**Background**

A garden-furniture retailer wants a propane gas fire pit table for home patios: a low table to sit round, with an open gas fire in the middle of its top. Buyers want warmth and a place for glasses, with no cylinder or hose in view.

**Goals**

- At least 8.5 kW at high; a low setting of at most half that.
- At least 10 hours at high from one full cylinder.
- A usable surface at least 140 mm wide all round the fire, 550 to 700 mm above the ground.
- One person can change the cylinder without tools.
- It lights without matches, mains power or batteries.
- A knock or a simple turn can't start the gas. If the flame dies, the gas shuts itself off within 90 seconds.

**Constraints**

- Plan size up to 900 x 900 mm; mass up to 45 kg with its lava rock (2.7 kg, lumps of 20 to 50 mm), without the cylinder.
- The user's 20 lb cylinder stands upright inside: 310 mm across, 455 mm high, foot ring 200 mm across and 28 mm high, 17 kg full, 9 kg of it propane.
- A certified regulator set joins the cylinder to the table: 2.74 kPa, 18 in hose, 3/8 in flare end with 5/8-18 UNF thread.
- A person leaning with 500 N anywhere on the edge must not tip the table or bend its frame. The gas connection must stand a 100 N pull on the hose.
- It stands firm on paving that is uneven by 10 mm.
- It lives outdoors. Rain must not stand in the fire bed or drip on gas fittings.
- ANSI Z21.97 / CSA 2.41 applies.
- 20,000 a year, at a factory cost of up to 150 US dollars.
- The maker builds metal furniture and gas appliances. Tool money is short, so near-alike pieces should share tools. Final assembly is by two people with hand tools.

---

**What the brief loads**

The cylinder sets the inside, and a person leaning on the edge sets the frame. Propane is heavier than air, so a leak must be able to fall out of the table.

**Fitting a cylinder under a fire**

1. **Height is a stack.** The cylinder's foot stands 32 mm above the ground and its collar reaches 487 mm. Lifting it over the bottom frame raises the collar to 515 mm. Above that come the burner's mixing tube (underside at 536 mm), a heat shield (566 mm), the pan (598 mm) and the tiles (630 mm).

2. **A hinged door, not a pull-out tray.** A tray would hold 17 kg about 0.18 m outside the feet. That takes 30 N·m from the table's 100 N·m of righting moment and cuts the tipping force at the edge from about 750 N to 520 N. A door leaves 482 mm between the legs for a 310 mm cylinder. It turns on a pin above and a stepped screw below, and a magnet holds it shut.

3. **An open floor.** A 1.2 mm sheet floor would weigh about 2.2 kg and hold leaked gas and rain. A frame of 10 x 20 x 1 mm tube weighs about 1.3 kg. Its ring, 206 mm inside, takes the 200 mm foot ring, and a star-headed bolt clamps it by hand. The ring sits 50 mm left of centre, which leaves the right side for valve and hose.

**A top that takes a leaning person**

4. **Tile on fibre cement, not a stone slab.** The smallest top that keeps a 140 mm surface round this pan is 750 mm square. In 20 mm granite it weighs 0.355 m² x 0.02 m x 2,700 kg/m³ = 19 kg, against about 10 kg for tiles, board, bed and grout on an 800 mm top. Even without outer rails, the slab puts the table on its 45 kg limit. Flat tile also costs less.

5. **A welded frame of 20 mm square tube, 1.2 mm wall.** With 500 N at mid-edge and no help from the board, an outer rail sees 500 x 723 / 4 = 90 N·m. Over 522 mm³ that is 173 MPa, against 235 MPa for S235. At a corner the load is 188 mm from the leg's screw: 94 N·m over 557 mm³, at the nut hole in the 30 x 20 mm diagonal, is 169 MPa.

6. **Open folded legs, not square tube.** A 52 mm leg in 1.21 mm sheet weighs about 0.74 kg; a closed tube of that size and wall weighs 1.14 kg. The open inner corner also lets a screwdriver reach the M6 screw into the hearth. The hinge leg comes from the same die, with the punches of one lip drawn back. One plate serves both ends of every leg.

7. **Thin panels with an X.** A 0.61 mm sheet with two uprights and an X weighs about 1.7 kg; a plain 1.2 mm sheet weighs 2.1 kg and has no ribs.

**Heat, and hours on a cylinder**

8. **A 1.8 mm jet.** 2.54 mm² x 54 m/s x 0.8 x 93 MJ/m³ gives 10.2 kW, or about 9.7 kW after losses in the valve. The cylinder's 126 kWh then lasts 13 hours. A 1.6 mm jet gives under 8 kW; a 2.2 mm jet gives about 14 kW and empties the cylinder in 9 hours.

9. **A round drawn burner with 48 side ports of 3.6 mm.** Ports in the wall, under the cap's rim, are out of reach of falling rock and rain. Burner and pan are 0.76 mm stainless 304, since both meet flame and water.

10. **A shield of 0.91 mm galvanised steel**, with 31 mm of air between it and the pan. It covers the cylinder's collar and valve. Eight 6 mm drains lie at the pan's sides and rear, more than 11 mm outside the shield's edge, so water falls clear of the gas fittings.

**One knob for safety, spark and flame**

11. **A taper plug valve with a safety seat, not a needle valve with a separate cut-off.** One body saves a joint and fixes the low flame: a 4 mm port faces the outlet at high, a 1.2 mm port at low (about 4.2 kW). At off a pin lies in a notch, and the knob must go in 2.5 mm before it turns.

12. **Piezo spark and thermocouple.** Neither needs a battery. The pushed stem lays the safety seal's armature on a magnet, and the heated thermocouple holds it there. If the flame dies, a spring shuts the seal.

13. **The knob sits behind the door**, out of the rain. The price is that the user opens the door to change the flame.

14. **A bracket for the hose.** The hose's nut, under the valve's shelf, ends 175 mm below the shield. Alone, a 100 N pull there would put 17.5 N·m into the 0.91 mm sheet. A Z bracket ties the shelf to the hearth's right inner rail.

15. **The fire unit drops in as one.** All that hangs under the pan passes through the 456 mm opening, and the pan's lip rests on the board, so the unit can be leak-tested and fired on the bench. Four clamp bars hold it from below.

**Making it at 20,000 a year**

- Rails, uprights, bars and spokes: sawn stock tube, drilled in jigs, welded and powder coated. Thin walls take rivet nuts, in holes 0.2 mm over size for the coat.
- Ring: tube rolled and butt welded.
- Legs, shield and control panel: blanked and folded, at one thickness each, with holes clear of the bends.
- Braces, frame brackets and pilot hood: progressive dies.
- Plates and tabs: blanked, most of them pierced in the same stroke, with round corners.
- Pan, burner and under-cover: drawn, with sloping walls and 3.2 mm inside radii.
- Valve body: hot-forged brass, then turned; the taper is ground last. Plug, stem and fittings: turned brass.
- Handle and valve cap: die-cast zinc. Knob: moulded glass-filled nylon.
- Bought: regulator set, magnet cartridge, piezo, probes, gaskets, tiles cut to size, board, rock, feet, catch, label and fasteners.

**Order of assembly**

1. Weld and coat frame, legs, panels, door and bottom frame; set the rivet nuts.
2. Bond the board; lay and grout the tiles.
3. Stick the label on the control panel. Build the valve; join it to pipes, mixing tube, control panel and shield.
4. Add pan, probes and burner; test and fire the unit.
5. Drop it into the hearth; fit the bracket and clamp bars.
6. With the hearth face down, screw on legs, panels and bottom frame, then hang the door.
7. Stand it up.
8. The user adds rock and cylinder.

**Check against the brief**

- High flame: 9.7 kW by calculation; to be tested.
- Low flame: 43% of high by calculation; to be tested.
- Hours at high: 13 by calculation; to be tested.
- Surface round the fire: met, 162 mm of tile.
- Height: met, 630 mm, and 645 mm with the feet 15 mm out.
- Cylinder change without tools: met, with 51 mm under the shield and 21 mm under the mixing tube while it is lifted in.
- Lighting: met for no matches, mains or battery; reliability to be tested.
- Push before turn: met, 2.5 mm.
- Shut-off within 90 seconds: to be tested.
- Plan size: met, 800 x 800 mm.
- Mass: estimated at 38 kg; to be weighed.
- Cylinder and regulator set: met; the ring, the doorway and the 5/8-18 UNF flare suit them.
- 500 N on the edge: met for the frame, 173 MPa at worst; met for tipping, about 630 N with the door wide open. Cracking of the grout is to be tested.
- 100 N on the hose: strength not shown; bracket, shelf and soldered pipe have to be calculated for the worst direction of pull, then tested for leaks.
- Uneven paving: met, 15 mm of foot travel with the nut still full.
- Rain: to be tested.
- Frost and rust: not shown. A frost-proof tile has to be specified, as the present one has no rating, and the coated welds and plated screws need a corrosion test.
- ANSI Z21.97 / CSA 2.41: to be tested.
- Final assembly: met for hand tools, as step 6 takes only screwdrivers and a 3 mm key; whether two people can turn and stand up about 35 kg safely is to be tried on a first build.
- Cylinder and hose out of view: met for people round the table, behind panels and door from 44 to 564 mm above the ground.
- Cost: not costed; parts and labour must be priced against the 150 dollars before release. Tile, stock tube, shared leg tools and a plain mixing tube serve it.

Known weak spots: there is no pilot flame, so the knob must be turned to high over about 2 seconds while gas fills the burner, and sometimes again. The user holds it in for about 20 seconds. A missed spark lets propane gather where the next one can flash it at the user, so a label under the knob says: after a miss, turn it off and wait 5 minutes before trying again. The label doesn't remove this hazard, which stays open: before release the igniter has to be changed for one that sparks repeatedly while the gas arrives, still without mains or battery. A stay for the door is missed: the doorway is clear, but wind can swing the door and slam it on a hand at the knob. A 15 m/s gust puts 135 Pa on 0.25 m² of door; at 0.23 m from the pivot that is about 8 N·m. A stay that holds this, folds away as the door shuts and keeps clear of the lifted cylinder has to be worked out before release. The model doesn't have it.

design.py (build123d, millimetres) builds the pieces and their assembly, and ends with product, the parts list, where each made piece names the folder of its shop programs. Its other words: bodies: what moves as one, the first standing still; joins: how the copies of a body hold; joints: a tree, each at 0 in the pose drawn; after: joints that move first; holds_by: the pair that keeps a setting, or hand, or load; stops: copies that meet at the end of a range; followers: pushed along until they touch; springs: their two ends; cables: drawn only; order: each copy with the way it comes from, and how far; show: about six seconds of the product at work; comes_out: pulls right out; carries: the load of its use; yearly: how many are made in a year; spec: the ratings, loads, sizes and flows of such a product; turn: leaves its place by turning. Part 1 of 3:

FILE: design.py
"""Propane fire pit table: tiled hearth, X-braced steel cabinet, pan with burner and safety valve."""
from math import atan2, cos, hypot, pi, radians, sin, sqrt, tan
from random import Random

from build123d import *


# Hearth
TOP, HEIGHT = 800, 630
TILE_T, JOINT, BORDER, BORDER_JOINT = 5, 2, 50, 139
SMALL_PITCH, SMALL_COUNT = 52.5, 11
ZIGZAG = (-80, 0, 80, 142, 223, 277)  # corners of the triangle band, from the middle of a side
BOARD_T, FRAME, FRAME_WALL, DIAGONAL_W, OPENING = 6, 20, 1.2, 30, 456
BED, EDGE_BED = 1, 2.5  # tile adhesive on the board, and round the welded frame
STRAP_L, STRAP_W, STRAP_T, STRAP_AT = 125, 20, 2.28, 285
TUBE_R, TUBE_WALL = 1.2, 1
UNDER = HEIGHT - TILE_T - BED - BOARD_T - FRAME
DECK = TOP - 2 * (TILE_T + EDGE_BED)
BAND_IN, BAND_OUT = SMALL_PITCH * SMALL_COUNT / 2, TOP / 2 - BORDER
DIAGONAL_IN, DIAGONAL_OUT = OPENING / sqrt(2) - FRAME / 2, (DECK - DIAGONAL_W / sqrt(2)) / sqrt(2)

# Legs
CABINET, LEG, LIP, LEG_FOOT, FOOT_D, NUT_INSET = 586, 52, 17, 6, 32, 8.5
LEG_T, PLATE_T, PLATE_HOLE, BRACKET_T, BRACKET_HOLE = 1.21, 3.42, 8.5, 1.52, 13
NUT_D, NUT_HOLE, NUT_HEAD = 7, 7.2, 0.5  # M5 rivet nut; its hole leaves room for the powder coat
LEG_NUT_D, LEG_NUT_HOLE, LEG_NUT_HEAD = 9, 9.2, 10.4  # M6 countersunk rivet nut
FACE, LEG_IN, LEG_MID = CABINET / 2, CABINET / 2 - LEG, (CABINET - LEG) / 2

# Panels and door
RAIL_H, RAIL_W, PANEL_LOW, PANEL_HIGH = 32, 15, 44, 564
TRIM_W, TRIM_D, UPRIGHT_AT, TAB_OUT, M5_CLEAR = 20, 10, 126, 16, 6
SHEET_T, DOOR_T, BRACE_T, TAB_T = 0.61, 0.91, 0.76, 1.9
DOOR_W, HEM, HEM_R = 476, 7, 0.5
STILE_W, STILE_T, RAIL_CAP_T = 28, 3.42, 1.21
DOOR_OPEN = 127.7  # both of the door's rails meet the hinge leg
PIVOT_X, PIVOT_Y, PIVOT_TAB_L, UPPER_TAB_T, DOOR_LIFT = 230, -287, 19, 2.66, 2.5
PIVOT_D, PIN_L, PIN_SPIGOT, PIN_COLLAR, PIN_COLLAR_H = 4.8, 9, RAIL_H, 8, 1.2
LOWER_TAB_T, BUSH_D, BUSH_FLANGE, WASHER_T = 4.76, 7, 1, 1.6  # the lower pivot
STEP_HEAD, STEP_HEAD_H, STEP_THREAD, STEP_L, STEP_SLOT = 12, 2.8, 6.3, 13, 1.4
HANDLE_X, HANDLE_Z, HANDLE_D, HANDLE_L, ROSE_D = -224, 321, 31, 28, 26
NECK_D, HANDLE_CORE, HANDLE_BORE, HANDLE_THREAD = 10, 25, 17, 13  # M5
CATCH_PITCH, CATCH_PLATE, CATCH_T = 34, (20, 48), 3.04
PANEL_MID, FIELD_H = (PANEL_LOW + PANEL_HIGH) / 2, PANEL_HIGH - PANEL_LOW - 2 * RAIL_H
RAIL_Z = (PANEL_LOW + RAIL_H / 2, PANEL_HIGH - RAIL_H / 2)
NUT_Z = (PANEL_LOW - TAB_OUT / 2, PANEL_HIGH + TAB_OUT / 2)
RAIL_L = 2 * (LEG_IN - NUT_HEAD - TAB_T)
DOOR_RAIL_L = DOOR_W - 2 * RAIL_CAP_T
LEAN = atan2(UPRIGHT_AT - TRIM_W / 2, FIELD_H / 2)
BRACE_REACH = FIELD_H / 2 / cos(LEAN)

# Bottom frame and cylinder
BAR_W, BAR_H, BAR_Z, FRONT_BAR_Y, REAR_BAR_L, CROSS_AT, SPACER_D = 10, 20, 50, -267, 532, 138, 8
RING_X, RING_Y, RING_D, BOSS_D, BOSS_L, BOLT_ANGLE = -50, -110, 206, 9, 13, -45
CYLINDER_D, CYLINDER_H, FOOT_RING_D, FOOT_RING_H, OUTLET_Z = 310, 455, 200, 28, 412
ACME_D, ACME_PITCH = 33.3, 25.4 / 5  # Type 1 cylinder coupling, 1-5/16 in Acme
HOSE_NUT_END, OUTLET_OUT, REGULATOR_AT, REGULATOR_SPOUT = -50, 45, 62, 55
HOSE_L, HOSE_BEND, HOSE_RISES_AT = 457, 50, 100  # an 18 in hose
RING_R = (RING_D + BAR_W) / 2
REAR_BAR_Y = LEG_IN - NUT_HEAD - BAR_W / 2
FRONT_BAR_L, CROSS_L = RAIL_L, REAR_BAR_Y - FRONT_BAR_Y - BAR_W
FRAME_SCREW = LEG_IN + BRACKET_HOLE
SPOKES = {"side": CROSS_AT - RING_R - BAR_W, "front": RING_Y - FRONT_BAR_Y - RING_R - BAR_W,
          "rear": REAR_BAR_Y - RING_Y - RING_R - BAR_W}

# Pan
PAN, PAN_CORNER, RIM_W, ROCK_ROWS = 470, 39, 10, 12

# Burner, and what hangs under the pan
PAN_DEPTH, PAN_T, DRAW_R = 33, 0.76, 3.2
BURNER_D, BURNER_H, CAP_H, PORTS, PORT_D, PORT_Z = 164, 15, 8, 48, 3.6, 8
VENTURI_D, VENTURI_Z, VENTURI_BEND, VENTURI_IN, VENTURI_TOP, AIR_D, AIR_AT = 20, 546, 30, 106, 8, 10, 18
FLANGE_D, FLANGE_T, FLANGE_PCD, GASKET_FREE, GASKET_T = 58, 1.52, 42, 1.5, 1.1
PROBE_R, PROBE_SPREAD, PROBE_HOLE, HOOD_ANGLE, SPARK_GAP = 91, 7, 8.4, 30, 4
HOOD_AT, HOOD_L, HOOD_W, HOOD_H, HOOD_FOOT, HOOD_VENT = 100, 32, 50, 30, 17, 4
COVER_D, COVER_H, COVER_PCD, FLANGE_HOLE, LEAD_HOLE = 288, 22, 272, 66, 40
SHIELD_W, SHIELD_Y, SHIELD_DROP, SHIELD_LIP, SHIELD_R = 390, (-218, 190), 32, 12, 6  # 51 over the cylinder as it is lifted in
HANGER_AT, HANGER_W, HANGER_FOOT = 130, 40, 20
SHIELD_T, M4_CLEAR, DRAIN_D, DRAIN_AT = 0.91, 4.5, 6, 208
PAN_FLAT, FLOOR, SHIELD_Z = PAN / 2 - PAN_CORNER, UNDER + PAN_T, UNDER - SHIELD_DROP

# Control panel and gas train
VALVE_X, VALVE_Z, CONTROL_Y, CONTROL_T = 152, 511, -190, 1.9
ROLL = 45  # the valve's outlet points up at the venturi, its inlet down at the hose
CONTROL_X, CONTROL_LOW, ROOF_L, SHELF_L, STANDOFF_D, STANDOFF_L = (-45, 68), 72, 64, 124, 7.1, 8
TIE_X, TIE_Y, TIE_W, TIE_PITCH, TIE_FLANGE, TIE_HOLE = 225, -106, 80, 60, 22, 13  # the bracket that ties the shelf to the hearth
TICK_R, TICK_L, TICK_W, STEM_CLEAR, CLINCH_HOLE = 31, 6, 2, 10, 5.4
LABEL_W, LABEL_H, LABEL_T, LABEL_LOW = 100, 28, 0.5, 52  # its middle lies so far under the knob's axis
KNOB_D, KNOB_H, SKIRT_H, GRIP_W, KNOB_WALL, KNOB_GAP, KNOB_SEAT, CLIP_T = 50, 25, 8, 13, 2.2, 7.5, 16, 0.4
PIPE_D, PIPE_WALL, PIPE_BEND, SOCKET_D, SOCKET_L, FITTING_X = 8, 1, 16, 8.1, 7, 35
PORT_THREAD, PORT_DEPTH, PORT_SOCKET, CONE_D, CONE_ANGLE = 9, 11, 18, 10.6, 60  # M12 x 1 compression port for 8 mm tube
FLARE_D, FLARE_PITCH, FLARE_NOSE, FLARE_CONE, FLARE_L = 15.875, 25.4 / 18, 7.9, 13.5, 5.6  # SAE J513 3/8 in flare, 5/8-18 UNF
FITTING_AF, FITTING_HEX, FITTING_THREAD, FITTING_BORE, SPIGOT_D = 22, 7, 19, 6, 12
JET_D, JET_L = 1.8, 4  # 9.7 kW of propane at 2.74 kPa through the open valve, 4.2 kW at low
JET_THREAD, JET_PITCH, JET_NUT_H, ORIFICE_AF, ORIFICE_HEX, ORIFICE_NOSE = 14, 1.5, 12.8, 17, 20, 14

# Valve, along its stem from the body's front face
BODY_D, BODY_L, EAR_AT, EAR_T, EAR_W = 22, 56, 17, 8, 12
OUTLET_AT, INLET_AT, PORT_BOSS_D, PORT_OUT, GAS_D = -20, -40, 17, 30, 4.5
TAPER, TAPER_D, TAPER_L, SEAT_AT, THROAT_D, CHAMBER_D = 1 / 6, 15.4, 28, -32, 7, 15
SEAT_D, MOAT_D, MOAT_DEPTH = 8.2, 13.2, 0.8  # a groove leaves the safety seat standing as a narrow ridge
PLUG_TOP, PLUG_END, PLUG_HEAD_D, PLUG_SHOULDER, GREASE = 9, -26, 13, -2, 0.04
PLUG_BORE, SPRING_SEAT, GLAND_D, GLAND_L, GAS_BORE, GAS_BORE_TOP = 8.2, -12.5, 5.5, 2, 6, -17
PLUG_PORTS = {90: 4, 45: 1.6, 0: 1.2}  # angle: high, middle and low flame
STEM_D, STEM_END, FLAT_FROM, FLAT_AF, DRIVE_PIN, DRIVE_SLOT, SLOT_FLOOR = 8, 4.5, 19.5, 6.5, 3, 3.3, -0.5
ROD_D, ROD_HEAD, ROD_HEAD_H = 3, 6.5, 1.5
UNLOCK, PUSH, LIFT = 2.5, 5.5, 2  # stroke that frees the knob, whole stroke, lift of the safety seal
OVERTRAVEL = 1  # left under the drive pin when the seal lies on its magnet
CAP_D, CAP_TOP, CAP_PLATE, CAP_ROOM, TRACK_R, PIEZO_H = 25, 13.5, 4, 10, 10, 16
SPRING_D, SPRING_WIRE, SPRING_COILS, SPRING_FREE = 6.5, 0.7, 6, 18
PIN_AT, NOTCH_W = PUSH + OVERTRAVEL + DRIVE_PIN / 2, DRIVE_PIN + 0.7
KNOB_AT = CAP_TOP + PIEZO_H + CONTROL_T + KNOB_GAP
STEM_TOP = KNOB_AT + KNOB_H - KNOB_WALL
ROD_END = SEAT_AT + PUSH - LIFT
SPRING_L = STEM_END - ROD_HEAD_H - SPRING_SEAT - 0.5
VALVE_Y = CONTROL_Y + CONTROL_T + PIEZO_H + CAP_TOP
FITTING_Z = VALVE_Z - CONTROL_LOW + CONTROL_T
PIPE_END, ORIFICE_BACK, ROOF_Z = PORT_OUT - PORT_SOCKET, -JET_NUT_H - ORIFICE_HEX, SHIELD_Z - STANDOFF_L
INLET_WAY = Vector(cos(radians(ROLL)), 0, -sin(radians(ROLL)))
INLET_OUT, OUTLET_UP = FITTING_X / INLET_WAY.X, (VALVE_Z - VENTURI_Z) / INLET_WAY.Z  # from the valve's axis to each pipe's bend
JET_RUN = Vector(OUTLET_UP * INLET_WAY.X - VALVE_X, OUTLET_AT - VALVE_Y)  # from the outlet pipe's bend to the burner's axis
JET_WAY = JET_RUN.normalized()
INLET_RUN = (INLET_OUT - PIPE_END, VALVE_Z + INLET_OUT * INLET_WAY.Z - FITTING_Z - FITTING_HEX - 1)
OUTLET_RUN = (OUTLET_UP - PIPE_END, JET_RUN.length - VENTURI_IN + ORIFICE_BACK + PORT_SOCKET)
INLET_BEND, OUTLET_BEND = 90 - ROLL, JET_WAY.get_angle(-INLET_WAY)

UP = (Align.CENTER, Align.CENTER, Align.MIN)
DOWN = (Align.CENTER, Align.CENTER, Align.MAX)
CUT = Mode.SUBTRACT


def around(r, *angles):
    return [(r * cos(radians(a)), r * sin(radians(a))) for a in angles]


# Holes in the pan's floor
BURNER_SCREWS = around(FLANGE_PCD / 2, 10, 130, 250)
COVER_SCREWS = around(COVER_PCD / 2, 90, 210, 330)
STRAP_SCREWS = around(STRAP_AT, 45, 135, 225, 315)
PROBES = around(PROBE_R, HOOD_ANGLE - PROBE_SPREAD, HOOD_ANGLE + PROBE_SPREAD)
HOOD_HOLES = [(0, s * (HOOD_W + HOOD_FOOT + 2) / 2) for s in (-1, 1)]
HOOD_VENTS = [(x, y) for x in (-9, 0, 9) for y in (-16, -8, 0, 8, 16)]
HOOD_SCREWS = [tuple(Vector(HOOD_AT + x, y).rotate(Axis.Z, HOOD_ANGLE))[:2] for x, y in HOOD_HOLES]
SHIELD_SCREWS = [(sx * (SHIELD_W + HANGER_FOOT) / 2, sy * HANGER_AT) for sx in (-1, 1) for sy in (-1, 1)]
# The drains lie beyond the shield, at the rear and the sides: rain falls clear of valve, regulator and cylinder
DRAINS = [(x, DRAIN_AT) for x in (-150, -50, 50, 150)] + [(s * DRAIN_AT, y) for s in (-1, 1) for y in (10, 80)]
PAN_HOLES = [(VENTURI_D + 0.6, [(0, 0)]), (PROBE_HOLE, PROBES), (M5_CLEAR, STRAP_SCREWS),
             (M4_CLEAR, BURNER_SCREWS + HOOD_SCREWS + COVER_SCREWS + SHIELD_SCREWS), (DRAIN_D, DRAINS)]


# ---- Stock shapes

def tube(length, w, h, wall=TUBE_WALL, mitred=False):
    """Rectangular tube along x; mitred ends leave the -y side long."""
    with BuildPart() as part:
        with BuildSketch(Plane.YZ):
            RectangleRounded(w, h, TUBE_R)
            Rectangle(w - 2 * wall, h - 2 * wall, mode=CUT)
        extrude(amount=length / 2 + w / 2 * mitred, both=True)
        if mitred:
            for s in (-1, 1):
                split(bisect_by=Plane((s * length / 2, 0, 0), z_dir=(-s, -1, 0)))
    return part.part


def wall(line, t, r):
    """Section of a sheet along its middle line, with inside radius r."""
    with BuildSketch() as section:
        with BuildLine():
            FilletPolyline(*line, radius=r + t / 2)
        trace(line_width=t)
    return section.sketch


def folded(line, t, x0, x1):
    """Sheet folded at a radius of one thickness; line is in (y, z)."""
    with BuildPart() as part:
        with BuildSketch(Plane.YZ.offset(x0)):
            add(wall(line, t, t))
        extrude(amount=x1 - x0, dir=(1, 0, 0))
    return part.part


def drawn(section, flat=0):
    """A section (r, z) swept round: a round dish, or a square tray whose corners are centred at +-flat."""
    with BuildPart() as part:
        face = Plane.XZ * section
        if not flat:
            revolve(face.faces(), Axis.Z)
        else:
            corner = Pos(flat, flat) * revolve(face.faces(), Axis.Z, 90, mode=Mode.PRIVATE)
            side = Pos(flat, 0) * extrude(face.faces(), flat, both=True, mode=Mode.PRIVATE)
            with PolarLocations(0, 4):
                add([corner, side])
            middle = face.edges().sort_by(Axis.X)[0]
            with Locations((0, 0, middle.center().Z)):
                Box(2 * flat, 2 * flat, middle.length)
    return part.part


def turned(*profile):
    """Solid of revolution about z from (diameter, z) corners."""
    with BuildPart() as part:
        with BuildSketch(Plane.XZ):
            with BuildLine():
                Polyline(*[(d / 2, z) for d, z in profile], close=True)
            make_face()
        revolve(axis=Axis.Z)
    return part.part


def plate(outline, t, r, holes=()):
    """Flat blank with round corners; holes are (diameter, x, y)."""
    with BuildPart() as part:
        with BuildSketch() as blank:
            with BuildLine():
                Polyline(*outline, close=True)
            make_face()
            fillet(blank.vertices(), r)
            for d, x, y in holes:
                with Locations((x, y)):
                    Circle(d / 2, mode=CUT)
        extrude(amount=t, dir=(0, 0, 1))
    return part.part


def oblong(x0, x1, y0, y1):
    return [(x0, y0), (x1, y0), (x1, y1), (x0, y1)]


def elbow(d, thickness, run, r, angle=90):
    """Round tube that runs along +x, then turns toward +y."""
    with BuildPart() as part:
        with BuildLine() as path:
            FilletPolyline((0, 0), (run[0], 0), Vector(run[0], 0) + around(run[1], angle)[0], radius=r)
        with BuildSketch(Plane.YZ):
            Circle(d / 2)
            Circle(d / 2 - thickness, mode=CUT)
        sweep(path=path.wire())
    return part.part


def hexagon(af, z0, z1, bore=0):
    with BuildPart() as part:
        with BuildSketch(Plane.XY.offset(z0)):
            RegularPolygon(af / 2, 6, major_radius=False)
            if bore:
                Circle(bore / 2, mode=CUT)
        extrude(amount=z1 - z0)
    return part.part


def drilled(d, z0, depth):
    """What a 118 degree drill takes out, going down from z0."""
    return turned((0, z0), (d, z0), (d, z0 - depth), (0, z0 - depth - 0.3 * d))


# ---- Hearth

OUTER_RAIL_L = DECK - FRAME - DIAGONAL_W * sqrt(2)
INNER_RAIL_L = OPENING + FRAME - DIAGONAL_W * sqrt(2)
DIAGONAL_L, DIAGONAL_MID = DIAGONAL_OUT - DIAGONAL_IN, (DIAGONAL_OUT + DIAGONAL_IN) / 2
LEG_NUT_AT = LEG_MID * sqrt(2) - DIAGONAL_MID
RAIL_NUT_AT = [TIE_Y + s * TIE_PITCH / 2 for s in (-1, 1)]


def make_outer_rail():
    return tube(OUTER_RAIL_L, FRAME, FRAME, FRAME_WALL, mitred=True)


def make_inner_rail():
    """Two holes take the control bracket's rivet nuts in the right rail, and drain the other rails"""
    with BuildPart() as part:
        add(tube(INNER_RAIL_L, FRAME, FRAME, FRAME_WALL, mitred=True))
        with Locations(*[(x, 0, -FRAME / 2) for x in RAIL_NUT_AT]):
            Hole(NUT_HOLE / 2, FRAME / 2)
    return part.part


def make_diagonal():
    with BuildPart() as part:
        add(tube(DIAGONAL_L, DIAGONAL_W, FRAME, FRAME_WALL))
        with Locations(Location((LEG_NUT_AT, 0, -FRAME / 2), (180, 0, 0))):
            CounterSinkHole(LEG_NUT_HOLE / 2, LEG_NUT_HEAD / 2, FRAME / 2, 90)
    return part.part


def make_board():
    with BuildPart() as part:
        Box(DECK, DECK, BOARD_T, align=UP)
        Box(OPENING, OPENING, BOARD_T, align=UP, mode=CUT)
    return part.part


def make_square_tile(pitch):
    return Box(pitch - JOINT, pitch - JOINT, TILE_T)


def make_zigzag_tile(i):
    """Tile i of the triangle band, counted from the middle of a side; the fifth is the end piece."""
    half = (BAND_OUT - BAND_IN) / 2
    corners = [(x, half if k % 2 else -half) for k, x in enumerate(ZIGZAG)][i:i + 3]
    with BuildPart() as part:
        with BuildSketch():
            with BuildLine():
                Polyline(*corners, *[(BAND_IN, half), (BAND_IN, -half)] * (len(corners) < 3), close=True)
            make_face()
            offset(amount=-JOINT / 2, kind=Kind.INTERSECTION)
        extrude(amount=TILE_T / 2, both=True)
    return part.part


def make_border_tile(length, width, corner=False):
    """Flat tile, mitred along the table's edge, on which its origin lies; at a corner one end is mitred too."""
    with BuildPart() as part:
        Box(length, width, TILE_T, align=(Align.MIN if corner else Align.CENTER, Align.MIN, Align.MAX))
        for slope in [(0, 1, 1)] + [(1, 0, 1)] * corner:
            split(bisect_by=Plane((0, 0, 0), z_dir=slope))
    return part.part


SIDES = [Rot(0, 0, a) for a in (0, 90, 180, 270)]  # front, right, rear, left
TILE_Z, BAND_Y = HEIGHT - TILE_T / 2, -(BAND_IN + BAND_OUT) / 2


def laid_tiles():
    """Each kind of tile with its places."""
    def on_sides(shape, *places):
        return [side * place * shape for side in SIDES for place in places]
    band, row, edge = Pos(0, BAND_Y, TILE_Z), SMALL_PITCH / 2 - BAND_IN, HEIGHT - UNDER
    corner, long, short = BORDER - JOINT / 2, 2 * BORDER_JOINT - JOINT, BAND_OUT - BORDER_JOINT - JOINT
    left, middle, right = [Pos(s * TOP / 2, -TOP / 2, HEIGHT) for s in (-1, 0, 1)]
    beside, hung = [middle * Pos(s * (BAND_OUT + BORDER_JOINT) / 2, 0) for s in (-1, 1)], Rot(90, 0, 180)
    corner_edge, zigzag = make_border_tile(corner, edge, True), [make_zigzag_tile(i) for i in range(5)]
    return {
        "Corner tile": on_sides(make_border_tile(corner, corner, True), left),
        "Long border tile": on_sides(make_border_tile(long, corner), middle),
        "Short border tile": on_sides(make_border_tile(short, corner), *beside),
        "Corner edge tile": on_sides(corner_edge, right * hung),
        "Mirrored corner edge tile": on_sides(mirror(corner_edge, Plane.YZ), left * hung),
        "Long edge tile": on_sides(make_border_tile(long, edge), middle * hung),
        "Short edge tile": on_sides(make_border_tile(short, edge), *[place * hung for place in beside]),
        "Band corner tile": on_sides(make_square_tile(BAND_OUT - BAND_IN), Pos(BAND_Y, BAND_Y, TILE_Z)),
        "Small tile": on_sides(make_square_tile(SMALL_PITCH),
                               *[Pos(row + k * SMALL_PITCH, row, TILE_Z) for k in range(SMALL_COUNT - 1)]),
        **{f"Triangle tile {c}": on_sides(tile, band) for c, tile in zip("ABCDE", zigzag)},
        **{f"Mirrored triangle tile {c}": on_sides(mirror(tile, Plane.YZ), band) for c, tile in zip("BCDE", zigzag[1:])}}


def skin(size, top, inside, ceiling):
    """A layer over the hearth and down its edge, open round the pan."""
    opening = 2 * (BAND_IN - SMALL_PITCH) + JOINT + 1
    with BuildPart() as part:
        with Locations((0, 0, UNDER)):
            Box(size, size, top - UNDER, align=UP)
            Box(inside, inside, ceiling - UNDER, align=UP, mode=CUT)
            Box(opening, opening, top - UNDER, align=UP, mode=CUT)
    return part.part


def make_tile_bed():
    return skin(TOP - 2 * TILE_T, HEIGHT - TILE_T, DECK, UNDER + FRAME + BOARD_T)

def make_grout(tiles):
    """Fills the joints to half a millimetre under the tiles' faces."""
    with BuildPart() as part:
        add(skin(TOP - 1, HEIGHT - 0.5, TOP - 2 * TILE_T, HEIGHT - TILE_T))
        add([tile for kind in tiles.values() for tile in kind], mode=CUT)
    return part.part


STRAP = oblong(-STRAP_W / 2, STRAP_W / 2, -STRAP_L / 2, STRAP_L / 2), STRAP_T, 3, [(M5_CLEAR, 0, 0)]


def make_strap():
    """Clamp bar under a corner of the opening: its screw draws the pan's rim down on the board"""
    return plate(*STRAP)

# ---- Legs

LEG_LINE = [(LIP, LEG - LEG_T / 2), (LEG_T / 2, LEG - LEG_T / 2), (LEG_T / 2, LEG_T / 2),
            (LEG - LEG_T / 2, LEG_T / 2), (LEG - LEG_T / 2, LIP)]
BRACKET_LINE = [(BRACKET_T / 2, LEG - LIP), (BRACKET_T / 2, BRACKET_T / 2), (LEG - LIP, BRACKET_T / 2)]
PLATE_HALF, PLATE_LIP = LEG / 2 - LEG_T - 0.05, LIP - LEG / 2
LEG_PLATE = [(-PLATE_HALF, -PLATE_HALF), (PLATE_HALF, -PLATE_HALF), (PLATE_HALF, PLATE_LIP + 4),
             (PLATE_LIP + 4, PLATE_HALF), (-PLATE_HALF, PLATE_HALF)], PLATE_T, 1.7, [(PLATE_HOLE, 0, 0)]
PIVOT_TAB = oblong(LEG_IN - PIVOT_X - PIVOT_TAB_L, LEG_IN - PIVOT_X, -FACE - PIVOT_Y, LIP - FACE - PIVOT_Y)  # as wide as the leg's lip
UPPER_TAB, LOWER_TAB = (PIVOT_TAB, UPPER_TAB_T, 1.5, [(PIVOT_D + 0.5, 0, 0)]), (PIVOT_TAB, LOWER_TAB_T, 2.4, [(6, 0, 0)])
CATCH = (oblong(-CATCH_PLATE[0] / 2, CATCH_PLATE[0] / 2, -CATCH_PLATE[1] / 2, CATCH_PLATE[1] / 2), CATCH_T, 1.6,
         [(3, 0, s * CATCH_PITCH / 2) for s in (-1, 1)])


def make_leg(lips=2):
    with BuildPart() as part:
        add(folded(LEG_LINE, LEG_T, LEG_FOOT, UNDER))
        for z in NUT_Z:
            with Locations(*[Location((z, LEG, NUT_INSET), (-90, 0, 0)), Location((z, NUT_INSET, LEG))][:lips]):
                Hole(NUT_HOLE / 2, 2 * LEG_T)
    return part.part


def make_hinge_leg():
    """The lip to which the pivot tabs are welded has no holes."""
    return make_leg(lips=1)


def make_leg_plate():
    return plate(*LEG_PLATE)


def make_frame_bracket():
    with BuildPart() as part:
        add(folded(BRACKET_LINE, BRACKET_T, -BAR_H / 2, BAR_H / 2))
        with Locations(Location((0, BRACKET_HOLE, 0)), Location((0, 0, BRACKET_HOLE), (90, 0, 0))):
            Cylinder(NUT_HOLE / 2, 3 * BRACKET_T, mode=CUT)
    return part.part


def make_upper_pivot_tab():
    return plate(*UPPER_TAB)


def make_lower_pivot_tab():
    return plate(*LOWER_TAB)


def make_catch_plate():
    return plate(*CATCH)


# ---- Panels and door

PANEL_SHEET = oblong(-RAIL_L / 2, RAIL_L / 2, -FIELD_H / 2, FIELD_H / 2), SHEET_T, 1, []
PANEL_TAB = (oblong(-RAIL_W / 2, RAIL_W / 2, -RAIL_H / 2, RAIL_H / 2 + TAB_OUT), TAB_T, 1.2,
             [(M5_CLEAR, NUT_INSET - RAIL_W / 2, (RAIL_H + TAB_OUT) / 2)])
BRACE_LINE = [(s * (TRIM_W - BRACE_T) / 2, z) for s, z in ((-1, TRIM_D), (-1, BRACE_T / 2), (1, BRACE_T / 2), (1, TRIM_D))]
WEB = TRIM_W / 2 - 2 * BRACE_T
SHARP, BLUNT = TRIM_W / 2 / tan(LEAN), TRIM_W / 2 * tan(LEAN)
LONG_WEB = [(BRACE_REACH - BLUNT, -WEB), (BRACE_REACH, 0), (BRACE_REACH - SHARP, WEB),
            (BLUNT - BRACE_REACH, WEB), (-BRACE_REACH, 0), (SHARP - BRACE_REACH, -WEB)]
SHORT_WEB = [(BRACE_REACH - SHARP, -WEB), (BRACE_REACH, 0), (BRACE_REACH - BLUNT, WEB),
             (SHARP, WEB), ((TRIM_W / 2 - WEB * cos(2 * LEAN)) / sin(2 * LEAN), -WEB)]


def brace_outline(web, edge):
    """The web, with both flanges run out square to y = +-edge."""
    corners = []
    for (x0, y0), (x1, y1) in zip(web, web[1:] + web[:1]):
        corners += [(x0, y0)] + [(x0, edge * y0 / WEB), (x1, edge * y0 / WEB)] * (y0 == y1)
    return corners


def brace(web):
    with BuildPart() as part:
        add(folded(BRACE_LINE, BRACE_T, -BRACE_REACH, BRACE_REACH))
        with BuildSketch():
            Polygon(*brace_outline(web, TRIM_W), align=None)
        extrude(amount=TRIM_D, dir=(0, 0, 1), mode=Mode.INTERSECT)
    return part.part


def make_long_brace():
    return brace(LONG_WEB)


def make_short_brace():
    return brace(SHORT_WEB)


def make_panel_rail():
    return tube(RAIL_L, RAIL_W, RAIL_H)


def make_upright():
    return tube(FIELD_H, TRIM_D, TRIM_W)


def make_panel_sheet():
    return plate(*PANEL_SHEET)


def make_panel_tab():
    return plate(*PANEL_TAB)


RAIL_Y = RAIL_W / 2 - FACE


def door_rail(d, depth):
    """The pivot's hole is drilled from below."""
    with BuildPart() as part:
        add(tube(DOOR_RAIL_L, RAIL_W, RAIL_H))
        with Locations((PIVOT_X, PIVOT_Y - RAIL_Y, -RAIL_H / 2)):
            Cylinder(d / 2, depth, align=UP, mode=CUT)
    return part.part


def make_door_top_rail():
    return door_rail(PIVOT_D + 0.2, RAIL_H)


def make_door_bottom_rail():
    return door_rail(BUSH_D, RAIL_H / 2)


RAIL_CAP = oblong(-RAIL_W / 2, RAIL_W / 2, -RAIL_H / 2, RAIL_H / 2), RAIL_CAP_T, TUBE_R, []
STILE = oblong(-STILE_W / 2, STILE_W / 2, -FIELD_H / 2, FIELD_H / 2), STILE_T, 1.8, [(M5_CLEAR, 0, PANEL_MID - HANDLE_Z)]


def make_rail_cap():
    """Closes the sawn end of a door rail."""
    return plate(*RAIL_CAP)


def make_door_stile():
    """Backs the door's free edge: it carries the handle and is the magnet's striker"""
    return plate(*STILE)


def make_door_sheet():
    """x is up the door; both free edges are hemmed to the front."""
    height = 2 * (DOOR_T + HEM_R)
    with BuildPart() as part:
        with BuildSketch(Plane.YZ):
            with Locations((0, height / 2)):
                SlotOverall(DOOR_W, height)
                SlotOverall(DOOR_W - 2 * DOOR_T, 2 * HEM_R, mode=CUT)
            with Locations((0, height)):
                Rectangle(DOOR_W - 2 * HEM, height, mode=CUT)
        extrude(amount=FIELD_H / 2, both=True)
        with Locations((HANDLE_Z - PANEL_MID, -HANDLE_X, 0)):
            Hole(M5_CLEAR / 2)
    return part.part


PIN_PROFILE = [(0, -PIN_SPIGOT), (PIVOT_D, -PIN_SPIGOT), (PIVOT_D, 0), (PIN_COLLAR, 0), (PIN_COLLAR, PIN_COLLAR_H),
               (PIVOT_D, PIN_COLLAR_H), (PIVOT_D, PIN_L - 0.6), (PIVOT_D - 1.2, PIN_L), (0, PIN_L)]


def make_pivot_pin():
    return turned(*PIN_PROFILE)


STEP_PROFILE = [(0, STEP_HEAD_H), (STEP_HEAD - 5, STEP_HEAD_H), (STEP_HEAD, STEP_HEAD_H / 2), (STEP_HEAD, 0), (6, 0),
                (6, -STEP_THREAD), (PIVOT_D, -STEP_THREAD), (PIVOT_D, 0.5 - STEP_L), (PIVOT_D - 1, -STEP_L), (0, -STEP_L)]


def make_stepped_screw():
    """M6 with a plain tip, on which the door turns."""
    with BuildPart() as part:
        add(turned(*STEP_PROFILE))
        with Locations((0, 0, STEP_HEAD_H)):
            Box(STEP_HEAD, STEP_SLOT, STEP_SLOT, align=DOWN, mode=CUT)
    return part.part


def make_handle(tapped=True):
    """Mushroom knob; a short foot lifts its rose over the door's hem."""
    with BuildPart() as part:
        with BuildSketch(Plane.XZ) as section:
            with BuildLine():
                Polyline((HANDLE_D / 2, HANDLE_L - 1.2), (HANDLE_D / 2, HANDLE_L - 4.5), (NECK_D / 2, HANDLE_L - 6), (NECK_D / 2, 6.5),
                         (ROSE_D / 2 - 3, 5.8), (ROSE_D / 2, 4.6), (ROSE_D / 2, 2.4), (NECK_D / 2 + 1, 2), (NECK_D / 2 + 0.8, 0), (0, 0), (0, HANDLE_L))
                TangentArc((0, HANDLE_L), (HANDLE_D / 2, HANDLE_L - 1.2), tangent=(1, 0))
            make_face()
            fillet([v for v in section.vertices() if abs(v.X - NECK_D / 2) < 0.01], 2.5)
            fillet([v for v in section.vertices() if v.X > ROSE_D / 2 - 0.01 or abs(v.Y - 2) < 0.01], 0.9)
        revolve(axis=Axis.Z)
        add(turned((0, 0), (4.15, 0), (3.3, HANDLE_CORE), (0, HANDLE_CORE)), mode=CUT)  # cored
        if tapped:
            add(Rot(180, 0, 0) * drilled(4.2, 0, HANDLE_BORE), mode=CUT)
            Cylinder(2.5, HANDLE_THREAD, align=UP, mode=CUT)
    return part.part


# ---- Bottom frame

FRAME_TAB = (oblong(-BAR_W / 2, -FRAME_SCREW - FRONT_BAR_Y + 8, -BAR_H / 2, BAR_H / 2), TAB_T, 1.2,
             [(M5_CLEAR, -FRAME_SCREW - FRONT_BAR_Y, 0)])
RING_GAP = 0.1  # the butt-welded seam is drawn open by so many degrees


def make_front_bar():
    return tube(FRONT_BAR_L, BAR_W, BAR_H)


def make_rear_bar():
    with BuildPart() as part:
        add(tube(REAR_BAR_L, BAR_W, BAR_H))
        with Locations(*[Location((s * FRAME_SCREW, -BAR_W / 2, 0), (90, 0, 0)) for s in (-1, 1)]):
            CounterBoreHole(M5_CLEAR / 2, SPACER_D / 2 + 0.1, BAR_W / 2)
    return part.part


def make_cross_bar():
    return tube(CROSS_L, BAR_W, BAR_H)


def make_side_spoke():
    return tube(SPOKES["side"], BAR_W, BAR_H)


def make_front_spoke():
    return tube(SPOKES["front"], BAR_W, BAR_H)


def make_rear_spoke():
    return tube(SPOKES["rear"], BAR_W, BAR_H)


def make_frame_tab():
    return plate(*FRAME_TAB)


def make_ring():
    """Rolled tube; the retainer's boss goes through it opposite the seam."""
    with BuildPart() as part:
        with BuildSketch(Plane.XZ):
            with Locations((RING_R, 0)):
                RectangleRounded(BAR_W, BAR_H, TUBE_R)
                Rectangle(BAR_W - 2 * TUBE_WALL, BAR_H - 2 * TUBE_WALL, mode=CUT)
        revolve(axis=Axis.Z, revolution_arc=360 - RING_GAP)
        with Locations(Location((-RING_R, 0, 0), (0, 90, 0))):
            Cylinder(BOSS_D / 2 + 0.1, 2 * BAR_W, mode=CUT)
    return part.part


# ---- Pan and burner

RIM_Z, LIP_Z = PAN_DEPTH - PAN_T / 2, FRAME + BOARD_T + 0.1  # the pan hangs by its lip on the board; 0.1 is left for its burr
PAN_LINE = [(0, PAN_T / 2), (PAN_CORNER - RIM_W - 4, PAN_T / 2), (PAN_CORNER - RIM_W - 1, RIM_Z),
            (PAN_CORNER - 2.2, RIM_Z), (PAN_CORNER, LIP_Z - 1)]
BASE_LINE = [(0, PAN_T / 2), (BURNER_D / 2 - 10, PAN_T / 2), (BURNER_D / 2 - 9, BURNER_H - PAN_T / 2), (BURNER_D / 2, BURNER_H - PAN_T / 2)]
CAP_LINE = [(0, PAN_T / 2), (BURNER_D / 2 - 14, PAN_T / 2), (BURNER_D / 2 - 8, CAP_H - PAN_T / 2), (BURNER_D / 2, CAP_H - PAN_T / 2)]
COVER_LINE = [(0, PAN_T / 2), (COVER_D / 2 - 22, PAN_T / 2), (COVER_D / 2 - 18, COVER_H - PAN_T / 2), (COVER_D / 2, COVER_H - PAN_T / 2)]
BASE_HOLES = [(VENTURI_D + 0.6, [(0, 0)]), (M4_CLEAR, BURNER_SCREWS)]
WAYS_THROUGH = [(FLANGE_HOLE, [(0, 0)]), (LEAD_HOLE, around(PROBE_R, HOOD_ANGLE))]  # in cover and shield, for venturi and leads
FLANGE_HOLES = [(VENTURI_D + 0.2, [(0, 0)]), (M4_CLEAR, BURNER_SCREWS)]
VENTURI_RUN = (VENTURI_IN, UNDER + VENTURI_TOP - VENTURI_Z)


def pierced(shape, holes):
    with BuildPart() as part:
        add(shape)
        for d, places in holes:
            with Locations(*places):
                Hole(d / 2)
    return part.part


def hat(width, height, foot, t):
    half = [((width - t) / 2, t / 2), ((width - t) / 2, height - t / 2), (width / 2 + foot, height - t / 2)]
    return [(-y, z) for y, z in reversed(half)] + half


HOOD_LINE = hat(HOOD_W, HOOD_H, HOOD_FOOT, PAN_T)
SHIELD_LINE = hat(SHIELD_W, SHIELD_DROP, HANGER_FOOT, SHIELD_T)
SHIELD_HALF, HANGERS = SHIELD_W / 2 - 2 * SHIELD_T, [(s * HANGER_AT - HANGER_W / 2, s * HANGER_AT + HANGER_W / 2) for s in (-1, 1)]
TRAY_LINE = [(SHIELD_Y[0] + SHIELD_T / 2, SHIELD_LIP), (SHIELD_Y[0] + SHIELD_T / 2, SHIELD_T / 2), (SHIELD_Y[1], SHIELD_T / 2)]
CONTROL_LINE = [(VALVE_Z - ROOF_Z - CONTROL_T / 2, ROOF_L), (VALVE_Z - ROOF_Z - CONTROL_T / 2, CONTROL_T / 2),
                (CONTROL_LOW - CONTROL_T / 2, CONTROL_T / 2), (CONTROL_LOW - CONTROL_T / 2, SHELF_L)]
ROOF_HOLES = [(x, y) for y in (16, ROOF_L - 11) for x in (CONTROL_X[0] + 12, FITTING_X - 5)]
SHELF_HOLES = [(TIE_X - TIE_HOLE - VALVE_X, y - CONTROL_Y) for y in RAIL_NUT_AT]
ROOF_SCREWS, SHELF_SCREWS = [[(VALVE_X + x, CONTROL_Y + y) for x, y in holes] for holes in (ROOF_HOLES, SHELF_HOLES)]
VALVE_HOLES = around(EAR_AT, 90 + ROLL, 270 + ROLL)
TIE_Z = VALVE_Z - CONTROL_LOW - CONTROL_T
TIE_H = UNDER - NUT_HEAD - TIE_Z
TIE_LINE = [(CONTROL_T / 2, TIE_FLANGE), (CONTROL_T / 2, CONTROL_T / 2), (TIE_H - CONTROL_T / 2, CONTROL_T / 2), (TIE_H - CONTROL_T / 2, -TIE_FLANGE)]
FITTING_IN = VALVE_Y - INLET_AT - CONTROL_Y
TICKS = [around(r, -90, 180, 90) for r in (TICK_R - TICK_L / 2, TICK_R + TICK_L / 2)]  # off, high, low


def make_pan():
    with BuildSketch() as section:
        add(wall(PAN_LINE, PAN_T, DRAW_R))
        with Locations((PAN_CORNER, LIP_Z)):
            Rectangle(RIM_W / 2, RIM_W / 2, align=(Align.CENTER, Align.MAX), mode=CUT)  # the lip is trimmed level
    return pierced(drawn(section.sketch, PAN_FLAT), PAN_HOLES)


def make_burner_base():
    with BuildPart() as part:
        add(pierced(drawn(wall(BASE_LINE, PAN_T, DRAW_R)), BASE_HOLES))
        with Locations((0, 0, PORT_Z)), PolarLocations(BURNER_D / 2 - 9, PORTS):
            Cylinder(PORT_D / 2, 8, rotation=(0, 90, 0), mode=CUT)
    return part.part


def make_burner_cap():
    return drawn(wall(CAP_LINE, PAN_T, DRAW_R))


def make_under_cover():
    return pierced(drawn(wall(COVER_LINE, PAN_T, DRAW_R)), [*WAYS_THROUGH, (M4_CLEAR, COVER_SCREWS)])


def make_venturi():
    with BuildPart() as part:
        add(elbow(VENTURI_D, TUBE_WALL, VENTURI_RUN, VENTURI_BEND))
        with Locations((AIR_AT, 0, 0)):
            Hole(AIR_D / 2)
    return part.part


def make_venturi_flange():
    return pierced(Cylinder(FLANGE_D / 2, FLANGE_T, align=UP), FLANGE_HOLES)


def make_gasket():
    """One lies on each side of the pan's floor, and seals the way from the venturi into the burner; the screws squeeze it to GASKET_T."""
    return pierced(Cylinder(FLANGE_D / 2, GASKET_FREE), FLANGE_HOLES)


def make_pilot_hood():
    return pierced(folded(HOOD_LINE, PAN_T, -HOOD_L / 2, HOOD_L / 2), [(M4_CLEAR, HOOD_HOLES), (HOOD_VENT, HOOD_VENTS)])


def make_heat_shield():
    """Hangs between the pan and all that holds gas. Its front edge is turned up, away from the hand and against drips."""
    with BuildPart() as part:
        add(folded(TRAY_LINE, SHIELD_T, -SHIELD_HALF, SHIELD_HALF))
        fillet(part.edges().filter_by(Axis.Z).group_by(Axis.Y)[-1] + part.edges().filter_by(Axis.Y).group_by(Axis.Z)[-1], SHIELD_R)
        add([folded(SHIELD_LINE, SHIELD_T, *ends) for ends in HANGERS], rotation=(0, 0, 90))
    return pierced(part.part, [*WAYS_THROUGH, (CLINCH_HOLE, SHIELD_SCREWS), (M4_CLEAR, ROOF_SCREWS)])


def make_control_panel():
    """A roof over the valve, a face and a shelf. The origin is on the knob's axis; y points down, z into the cabinet."""
    with BuildPart() as part:
        add(folded(CONTROL_LINE, CONTROL_T, *CONTROL_X))
        with BuildSketch():
            Circle(STEM_CLEAR / 2)
            with Locations(*VALVE_HOLES):
                Circle(M4_CLEAR / 2)
            for ends in zip(*TICKS):
                SlotArc(Edge.make_line(*ends), TICK_W)
        extrude(amount=CONTROL_T, dir=(0, 0, 1), mode=CUT)
        with BuildSketch(Plane.XZ):
            with Locations(*ROOF_HOLES):
                Circle(STANDOFF_D / 2)
        extrude(amount=CONTROL_LOW, dir=(0, -1, 0), mode=CUT)
        with BuildSketch(Plane.XZ):
            SlotArc(Edge.make_line((FITTING_X, FITTING_IN), (FITTING_X, SHELF_L)), FLARE_D + 0.3)
            with Locations(*SHELF_HOLES):
                Circle(CLINCH_HOLE / 2)
        extrude(amount=CONTROL_LOW, dir=(0, 1, 0), mode=CUT)
    return part.part

def make_control_bracket():
    """Takes a pull on the hose from the shelf into the hearth's frame; y points up, z into the cabinet."""
    with BuildPart() as part:
        add(folded(TIE_LINE, CONTROL_T, -TIE_W / 2, TIE_W / 2))
        with BuildSketch(Plane.XZ):
            for d, z in ((M4_CLEAR, TIE_HOLE), (M5_CLEAR, -TIE_HOLE)):
                with Locations((0, z)), GridLocations(TIE_PITCH, 0, 2, 1):
                    Circle(d / 2)
        extrude(amount=TIE_H, dir=(0, 1, 0), mode=CUT)
    return part.part

def make_rock():
    dice, lumps = Random(4), []

    def lump(size, cuts):
        shape = Box(size * 1.2, size, size * 0.9)
        for _ in range(cuts):
            shape &= Rot(*[dice.uniform(0, 90) for _ in "xyz"]) * Box(size * 1.1, size, size)
        return shape

    for rows, level, shapes in ((ROCK_ROWS + 2, 2, [lump(29, 1)]), (ROCK_ROWS, 19, [lump(size, 6) for size in (25, 28, 30, 32)])):
        for row in range(rows):
            for column in range(rows - row % 2):
                x, y = [(PAN_FLAT - 2) * (2 * k / (rows - 1) - 1) + dice.uniform(-1, 1) * level / 4 for k in (column + row % 2 / 2, row)]
                mound = min(1, max(0, 2.2 - hypot(x, y) / (BURNER_D / 2))) * (BURNER_H + CAP_H - level / 3)
                if min(hypot(x - a, y - b) for a, b in PROBES) > 24:
                    place = Location((x, y, level + mound + dice.uniform(0, 4)), (0, dice.uniform(-15, 15), dice.uniform(0, 360)))
                    lumps.append(place * dice.choice(shapes))
    with BuildPart() as part:
        add(lumps)
        Box(2 * PAN_FLAT + 36, 2 * PAN_FLAT + 36, 2 * PAN_DEPTH, align=UP, mode=Mode.INTERSECT)
        Cylinder(BURNER_D / 2 + 3, GASKET_T + BURNER_H + CAP_H, align=UP, mode=CUT)
        with Locations(Rot(0, 0, HOOD_ANGLE) * Pos(HOOD_AT, 0)):
            Box(HOOD_L + 8, HOOD_W + 2 * HOOD_FOOT + 4, HOOD_H + 1, align=UP, mode=CUT)
        with Locations(*COVER_SCREWS, *SHIELD_SCREWS, *STRAP_SCREWS):
            Box(12, 12, 6, align=UP, mode=CUT)
    return part.solids().sort_by(SortBy.VOLUME)[-1]


# ---- Valve and gas train

PORT_PLACES = [Location((0, 0, INLET_AT), (0, 90, 0)), Location((0, 0, OUTLET_AT), (0, -90, 0))]
PORT_DRILLS = [(11, PORT_DEPTH), (SOCKET_D, PORT_SOCKET)]  # diameter, depth
CONE_TOP = PORT_DEPTH + 0.3 * (11 - CONE_D)
CONE_END = CONE_TOP + (CONE_D - SOCKET_D) / 2 / tan(radians(CONE_ANGLE / 2))
CHAMBER_THREAD = 10  # M16 x 1


def port():
    """The room of a compression port, down from z = 0: thread, the cone that closes the ferrule, and the pipe's socket."""
    with BuildPart() as part:
        add([drilled(d, 1, depth + 1) for d, depth in PORT_DRILLS])
        add(turned((0, 1), (12, 1), (12, -PORT_THREAD), (CONE_D, -PORT_THREAD), (CONE_D, -CONE_TOP), (SOCKET_D, -CONE_END), (0, -CONE_END)))
    return part.part


def taper_d(z):
    return TAPER_D + TAPER * z


def make_body_forging(stock=1):
    with BuildPart() as part:
        add(turned((0, stock + 1), (BODY_D, stock), (BODY_D, -BODY_L - stock), (0, -BODY_L - stock - 1)))
        with BuildSketch(Plane.XZ):
            with Locations((0, (stock + 2 - EAR_T) / 2)):
                RectangleRounded(2 * EAR_AT + EAR_W, EAR_T + stock + 2, 2)
        extrude(amount=EAR_W / 2, both=True, taper=5)
        with Locations(*PORT_PLACES):
            add(turned((0, 0), (PORT_BOSS_D, 0), (PORT_BOSS_D, PORT_OUT - 1.2), (PORT_BOSS_D - 2, PORT_OUT - 0.2), (0, PORT_OUT + 0.4)))
    return part.part


def make_valve_body():
    """Taper seat in front, magnet chamber behind, the safety seat between them."""
    with BuildPart() as part:
        add(make_body_forging())
        split(bisect_by=Plane.XY, keep=Keep.BOTTOM)
        split(bisect_by=Plane.XY.offset(-BODY_L))
        add(turned((0, 0), (TAPER_D, 0), (taper_d(-TAPER_L), -TAPER_L), (THROAT_D, -TAPER_L), (THROAT_D, SEAT_AT), (CHAMBER_D, SEAT_AT),
                   (CHAMBER_D, CHAMBER_THREAD - BODY_L), (16, CHAMBER_THREAD - BODY_L), (16, -BODY_L), (0, -BODY_L)), mode=CUT)
        add(turned((SEAT_D, SEAT_AT), (MOAT_D, SEAT_AT), (MOAT_D, SEAT_AT + MOAT_DEPTH), (SEAT_D, SEAT_AT + MOAT_DEPTH)), mode=CUT)
        mouth, gasway = port(), drilled(GAS_D, 0, PORT_OUT - 3)
        with Locations(*PORT_PLACES), Locations((0, 0, PORT_OUT)):
            add([mouth, gasway], mode=CUT)
        with Locations(*around(EAR_AT, 0, 180)):
            Hole(2, EAR_T + 1)
    return part.part


def make_plug():
    """Hollow taper plug: gas comes in at the small end and leaves by the port that faces the outlet."""
    with BuildPart() as part:
        gland = SPRING_SEAT - GLAND_L
        add(turned((PLUG_BORE, PLUG_TOP), (PLUG_HEAD_D, PLUG_TOP), (PLUG_HEAD_D, PLUG_SHOULDER), (taper_d(PLUG_SHOULDER) - GREASE, PLUG_SHOULDER),
                   (taper_d(PLUG_END) - GREASE, PLUG_END), (GAS_BORE, PLUG_END), (GAS_BORE, GAS_BORE_TOP), (ROD_D + 0.2, GAS_BORE_TOP),
                   (ROD_D + 0.2, gland), (GLAND_D, gland), (GLAND_D, SPRING_SEAT), (PLUG_BORE, SPRING_SEAT)))
        with Locations((0, 0, SLOT_FLOOR)):
            Box(DRIVE_SLOT, 2 * PLUG_HEAD_D, PLUG_TOP - SLOT_FLOOR, align=UP, mode=CUT)
        for angle, d in PLUG_PORTS.items():
            with Locations(Pos(0, 0, OUTLET_AT) * Rot(0, 0, angle) * Rot(0, 90, 0)):
                Cylinder(d / 2, TAPER_D, align=UP, mode=CUT)
    return part.part


def d_hole(z0, z1, play=0, draft=0):
    with BuildPart() as part:
        with BuildSketch(Plane.XY.offset(z0)):
            Circle(STEM_D / 2 + play)
            split(bisect_by=Plane.YZ.offset(FLAT_AF - STEM_D / 2 + play), keep=Keep.BOTTOM)
        extrude(amount=z1 - z0, taper=draft)
    return part.part


def make_stem():
    with BuildPart() as part:
        add(turned((0, STEM_END), (STEM_D - 1, STEM_END), (STEM_D, STEM_END + 0.5), (STEM_D, STEM_TOP - 0.5), (STEM_D - 1, STEM_TOP), (0, STEM_TOP)))
        with Locations((FLAT_AF - STEM_D / 2, 0, FLAT_FROM)):
            Box(STEM_D, STEM_D, STEM_TOP, align=(Align.MIN, Align.CENTER, Align.MIN), mode=CUT)
        with Locations(Location((0, 0, PIN_AT), (90, 0, 0))):
            Hole(DRIVE_PIN / 2)
    return part.part


ROD_PROFILE = [(0, STEM_END), (ROD_HEAD - 0.6, STEM_END), (ROD_HEAD, STEM_END - 0.3), (ROD_HEAD, STEM_END - ROD_HEAD_H),
               (ROD_D, STEM_END - ROD_HEAD_H), (ROD_D, ROD_END + 0.8), (ROD_D - 0.6, ROD_END), (0, ROD_END)]


def make_push_rod():
    """Runs through the plug and lifts the safety seal onto its magnet."""
    return turned(*ROD_PROFILE)


def make_valve_spring():
    bore = SPRING_D - 2 * SPRING_WIRE
    return turned((bore, 0), (SPRING_D, 0), (SPRING_D, SPRING_L), (bore, SPRING_L))


def make_valve_cap(machined=True):
    """The drive pin locks in the notch at off, and runs half a turn in the track."""
    with BuildPart() as part:
        with BuildSketch():
            RectangleRounded(2 * EAR_AT + EAR_W, EAR_W, 3)
            SlotCenterToCenter(2 * EAR_AT, EAR_W, rotation=90)
        extrude(amount=CAP_PLATE, taper=2)
        Cone(CAP_D / 2, CAP_D / 2 - 0.4, CAP_TOP, align=UP)
        with Locations(*around(EAR_AT, 90, 270)):
            Cone(4.2, 3.8, CAP_TOP, align=UP)
        with BuildSketch():
            Rectangle(5, 2 * EAR_AT)
        extrude(amount=CAP_TOP, taper=2)
        Cone(PLUG_HEAD_D / 2 + 1, PLUG_HEAD_D / 2 + 0.7, CAP_ROOM, align=UP, mode=CUT)
        with BuildSketch():
            Circle(TRACK_R + 0.3)
            split(bisect_by=Plane.YZ.offset(NOTCH_W / 2), keep=Keep.BOTTOM)
        extrude(amount=PIN_AT + DRIVE_PIN / 2 - UNLOCK, taper=1.5, mode=CUT)
        with BuildSketch():
            Rectangle(NOTCH_W, TRACK_R + 0.2, align=(Align.CENTER, Align.MIN))
        extrude(amount=PIN_AT + DRIVE_PIN / 2, taper=1.5, mode=CUT)
        if machined:
            Hole(PLUG_BORE / 2)
            with Locations(*around(EAR_AT, 0, 180)):
                Hole(M4_CLEAR / 2)
            with Locations(*around(EAR_AT, 90, 270)):
                Hole(2)
    return part.part


def knob_form(inset):
    """A round skirt with a bar to grip."""
    with BuildPart() as part:
        radius = KNOB_D / 2 - inset
        with BuildSketch(Plane.XZ) as section:
            Rectangle(KNOB_D + 2, SKIRT_H - inset, align=(Align.CENTER, Align.MIN))
            Trapezoid(GRIP_W + 1.2 - 2 * inset, KNOB_H - inset, 88.5, align=(Align.CENTER, Align.MIN))
            fillet([v for v in section.vertices().group_by(Axis.Y)[1] if abs(v.X) < GRIP_W], 1 + inset)
            fillet(section.vertices().group_by(Axis.Y)[-1], 3 - inset)
        extrude(amount=KNOB_D, both=True)
        Cone(radius, radius - 1.2, KNOB_H, align=UP, mode=Mode.INTERSECT)
    return part.part


def make_knob():
    with BuildPart() as part:
        add(knob_form(0))
        add(knob_form(KNOB_WALL), mode=CUT)
        roof = KNOB_H - KNOB_WALL
        with Locations((0, 0, roof - KNOB_SEAT)):
            Cone(STEM_D / 2 + 2.1, STEM_D / 2 + 2.3, KNOB_SEAT + 1, align=UP)
        add(d_hole(roof - KNOB_SEAT, roof, CLIP_T + 0.1, 0.5), rotation=(0, 0, -ROLL), mode=CUT)
        with BuildSketch(Plane.XY.offset(KNOB_H)):
            with Locations((0, KNOB_D / 2 - 9)):
                RegularPolygon(3.5, 3, rotation=90)  # pointer
        extrude(amount=-0.4, mode=CUT)
    return part.part


def make_inlet_pipe():
    return elbow(PIPE_D, PIPE_WALL, INLET_RUN, PIPE_BEND, INLET_BEND)


def make_outlet_pipe():
    return elbow(PIPE_D, PIPE_WALL, OUTLET_RUN, PIPE_BEND, OUTLET_BEND)


JET_RELIEF, JET_RELIEF_D, JET_THREAD_END = 3, 11.7, 2
ORIFICE_FRONT = [(7, ORIFICE_NOSE), (9, ORIFICE_NOSE - 1), (9, JET_THREAD_END), (JET_THREAD - 2, JET_THREAD_END), (JET_THREAD, JET_THREAD_END - 1)]
FITTING_TOP, RELIEF, RELIEF_D = FITTING_HEX + 1 + SOCKET_L, 2.5, 13.6
FLARE_END = -FITTING_THREAD - FLARE_L
FLARE_SEAT = FLARE_END + (FLARE_CONE - FLARE_NOSE) / 2
FITTING_UPPER = [(SPIGOT_D - 1, FITTING_TOP), (SPIGOT_D, FITTING_TOP - 0.5), (SPIGOT_D, FITTING_HEX)]
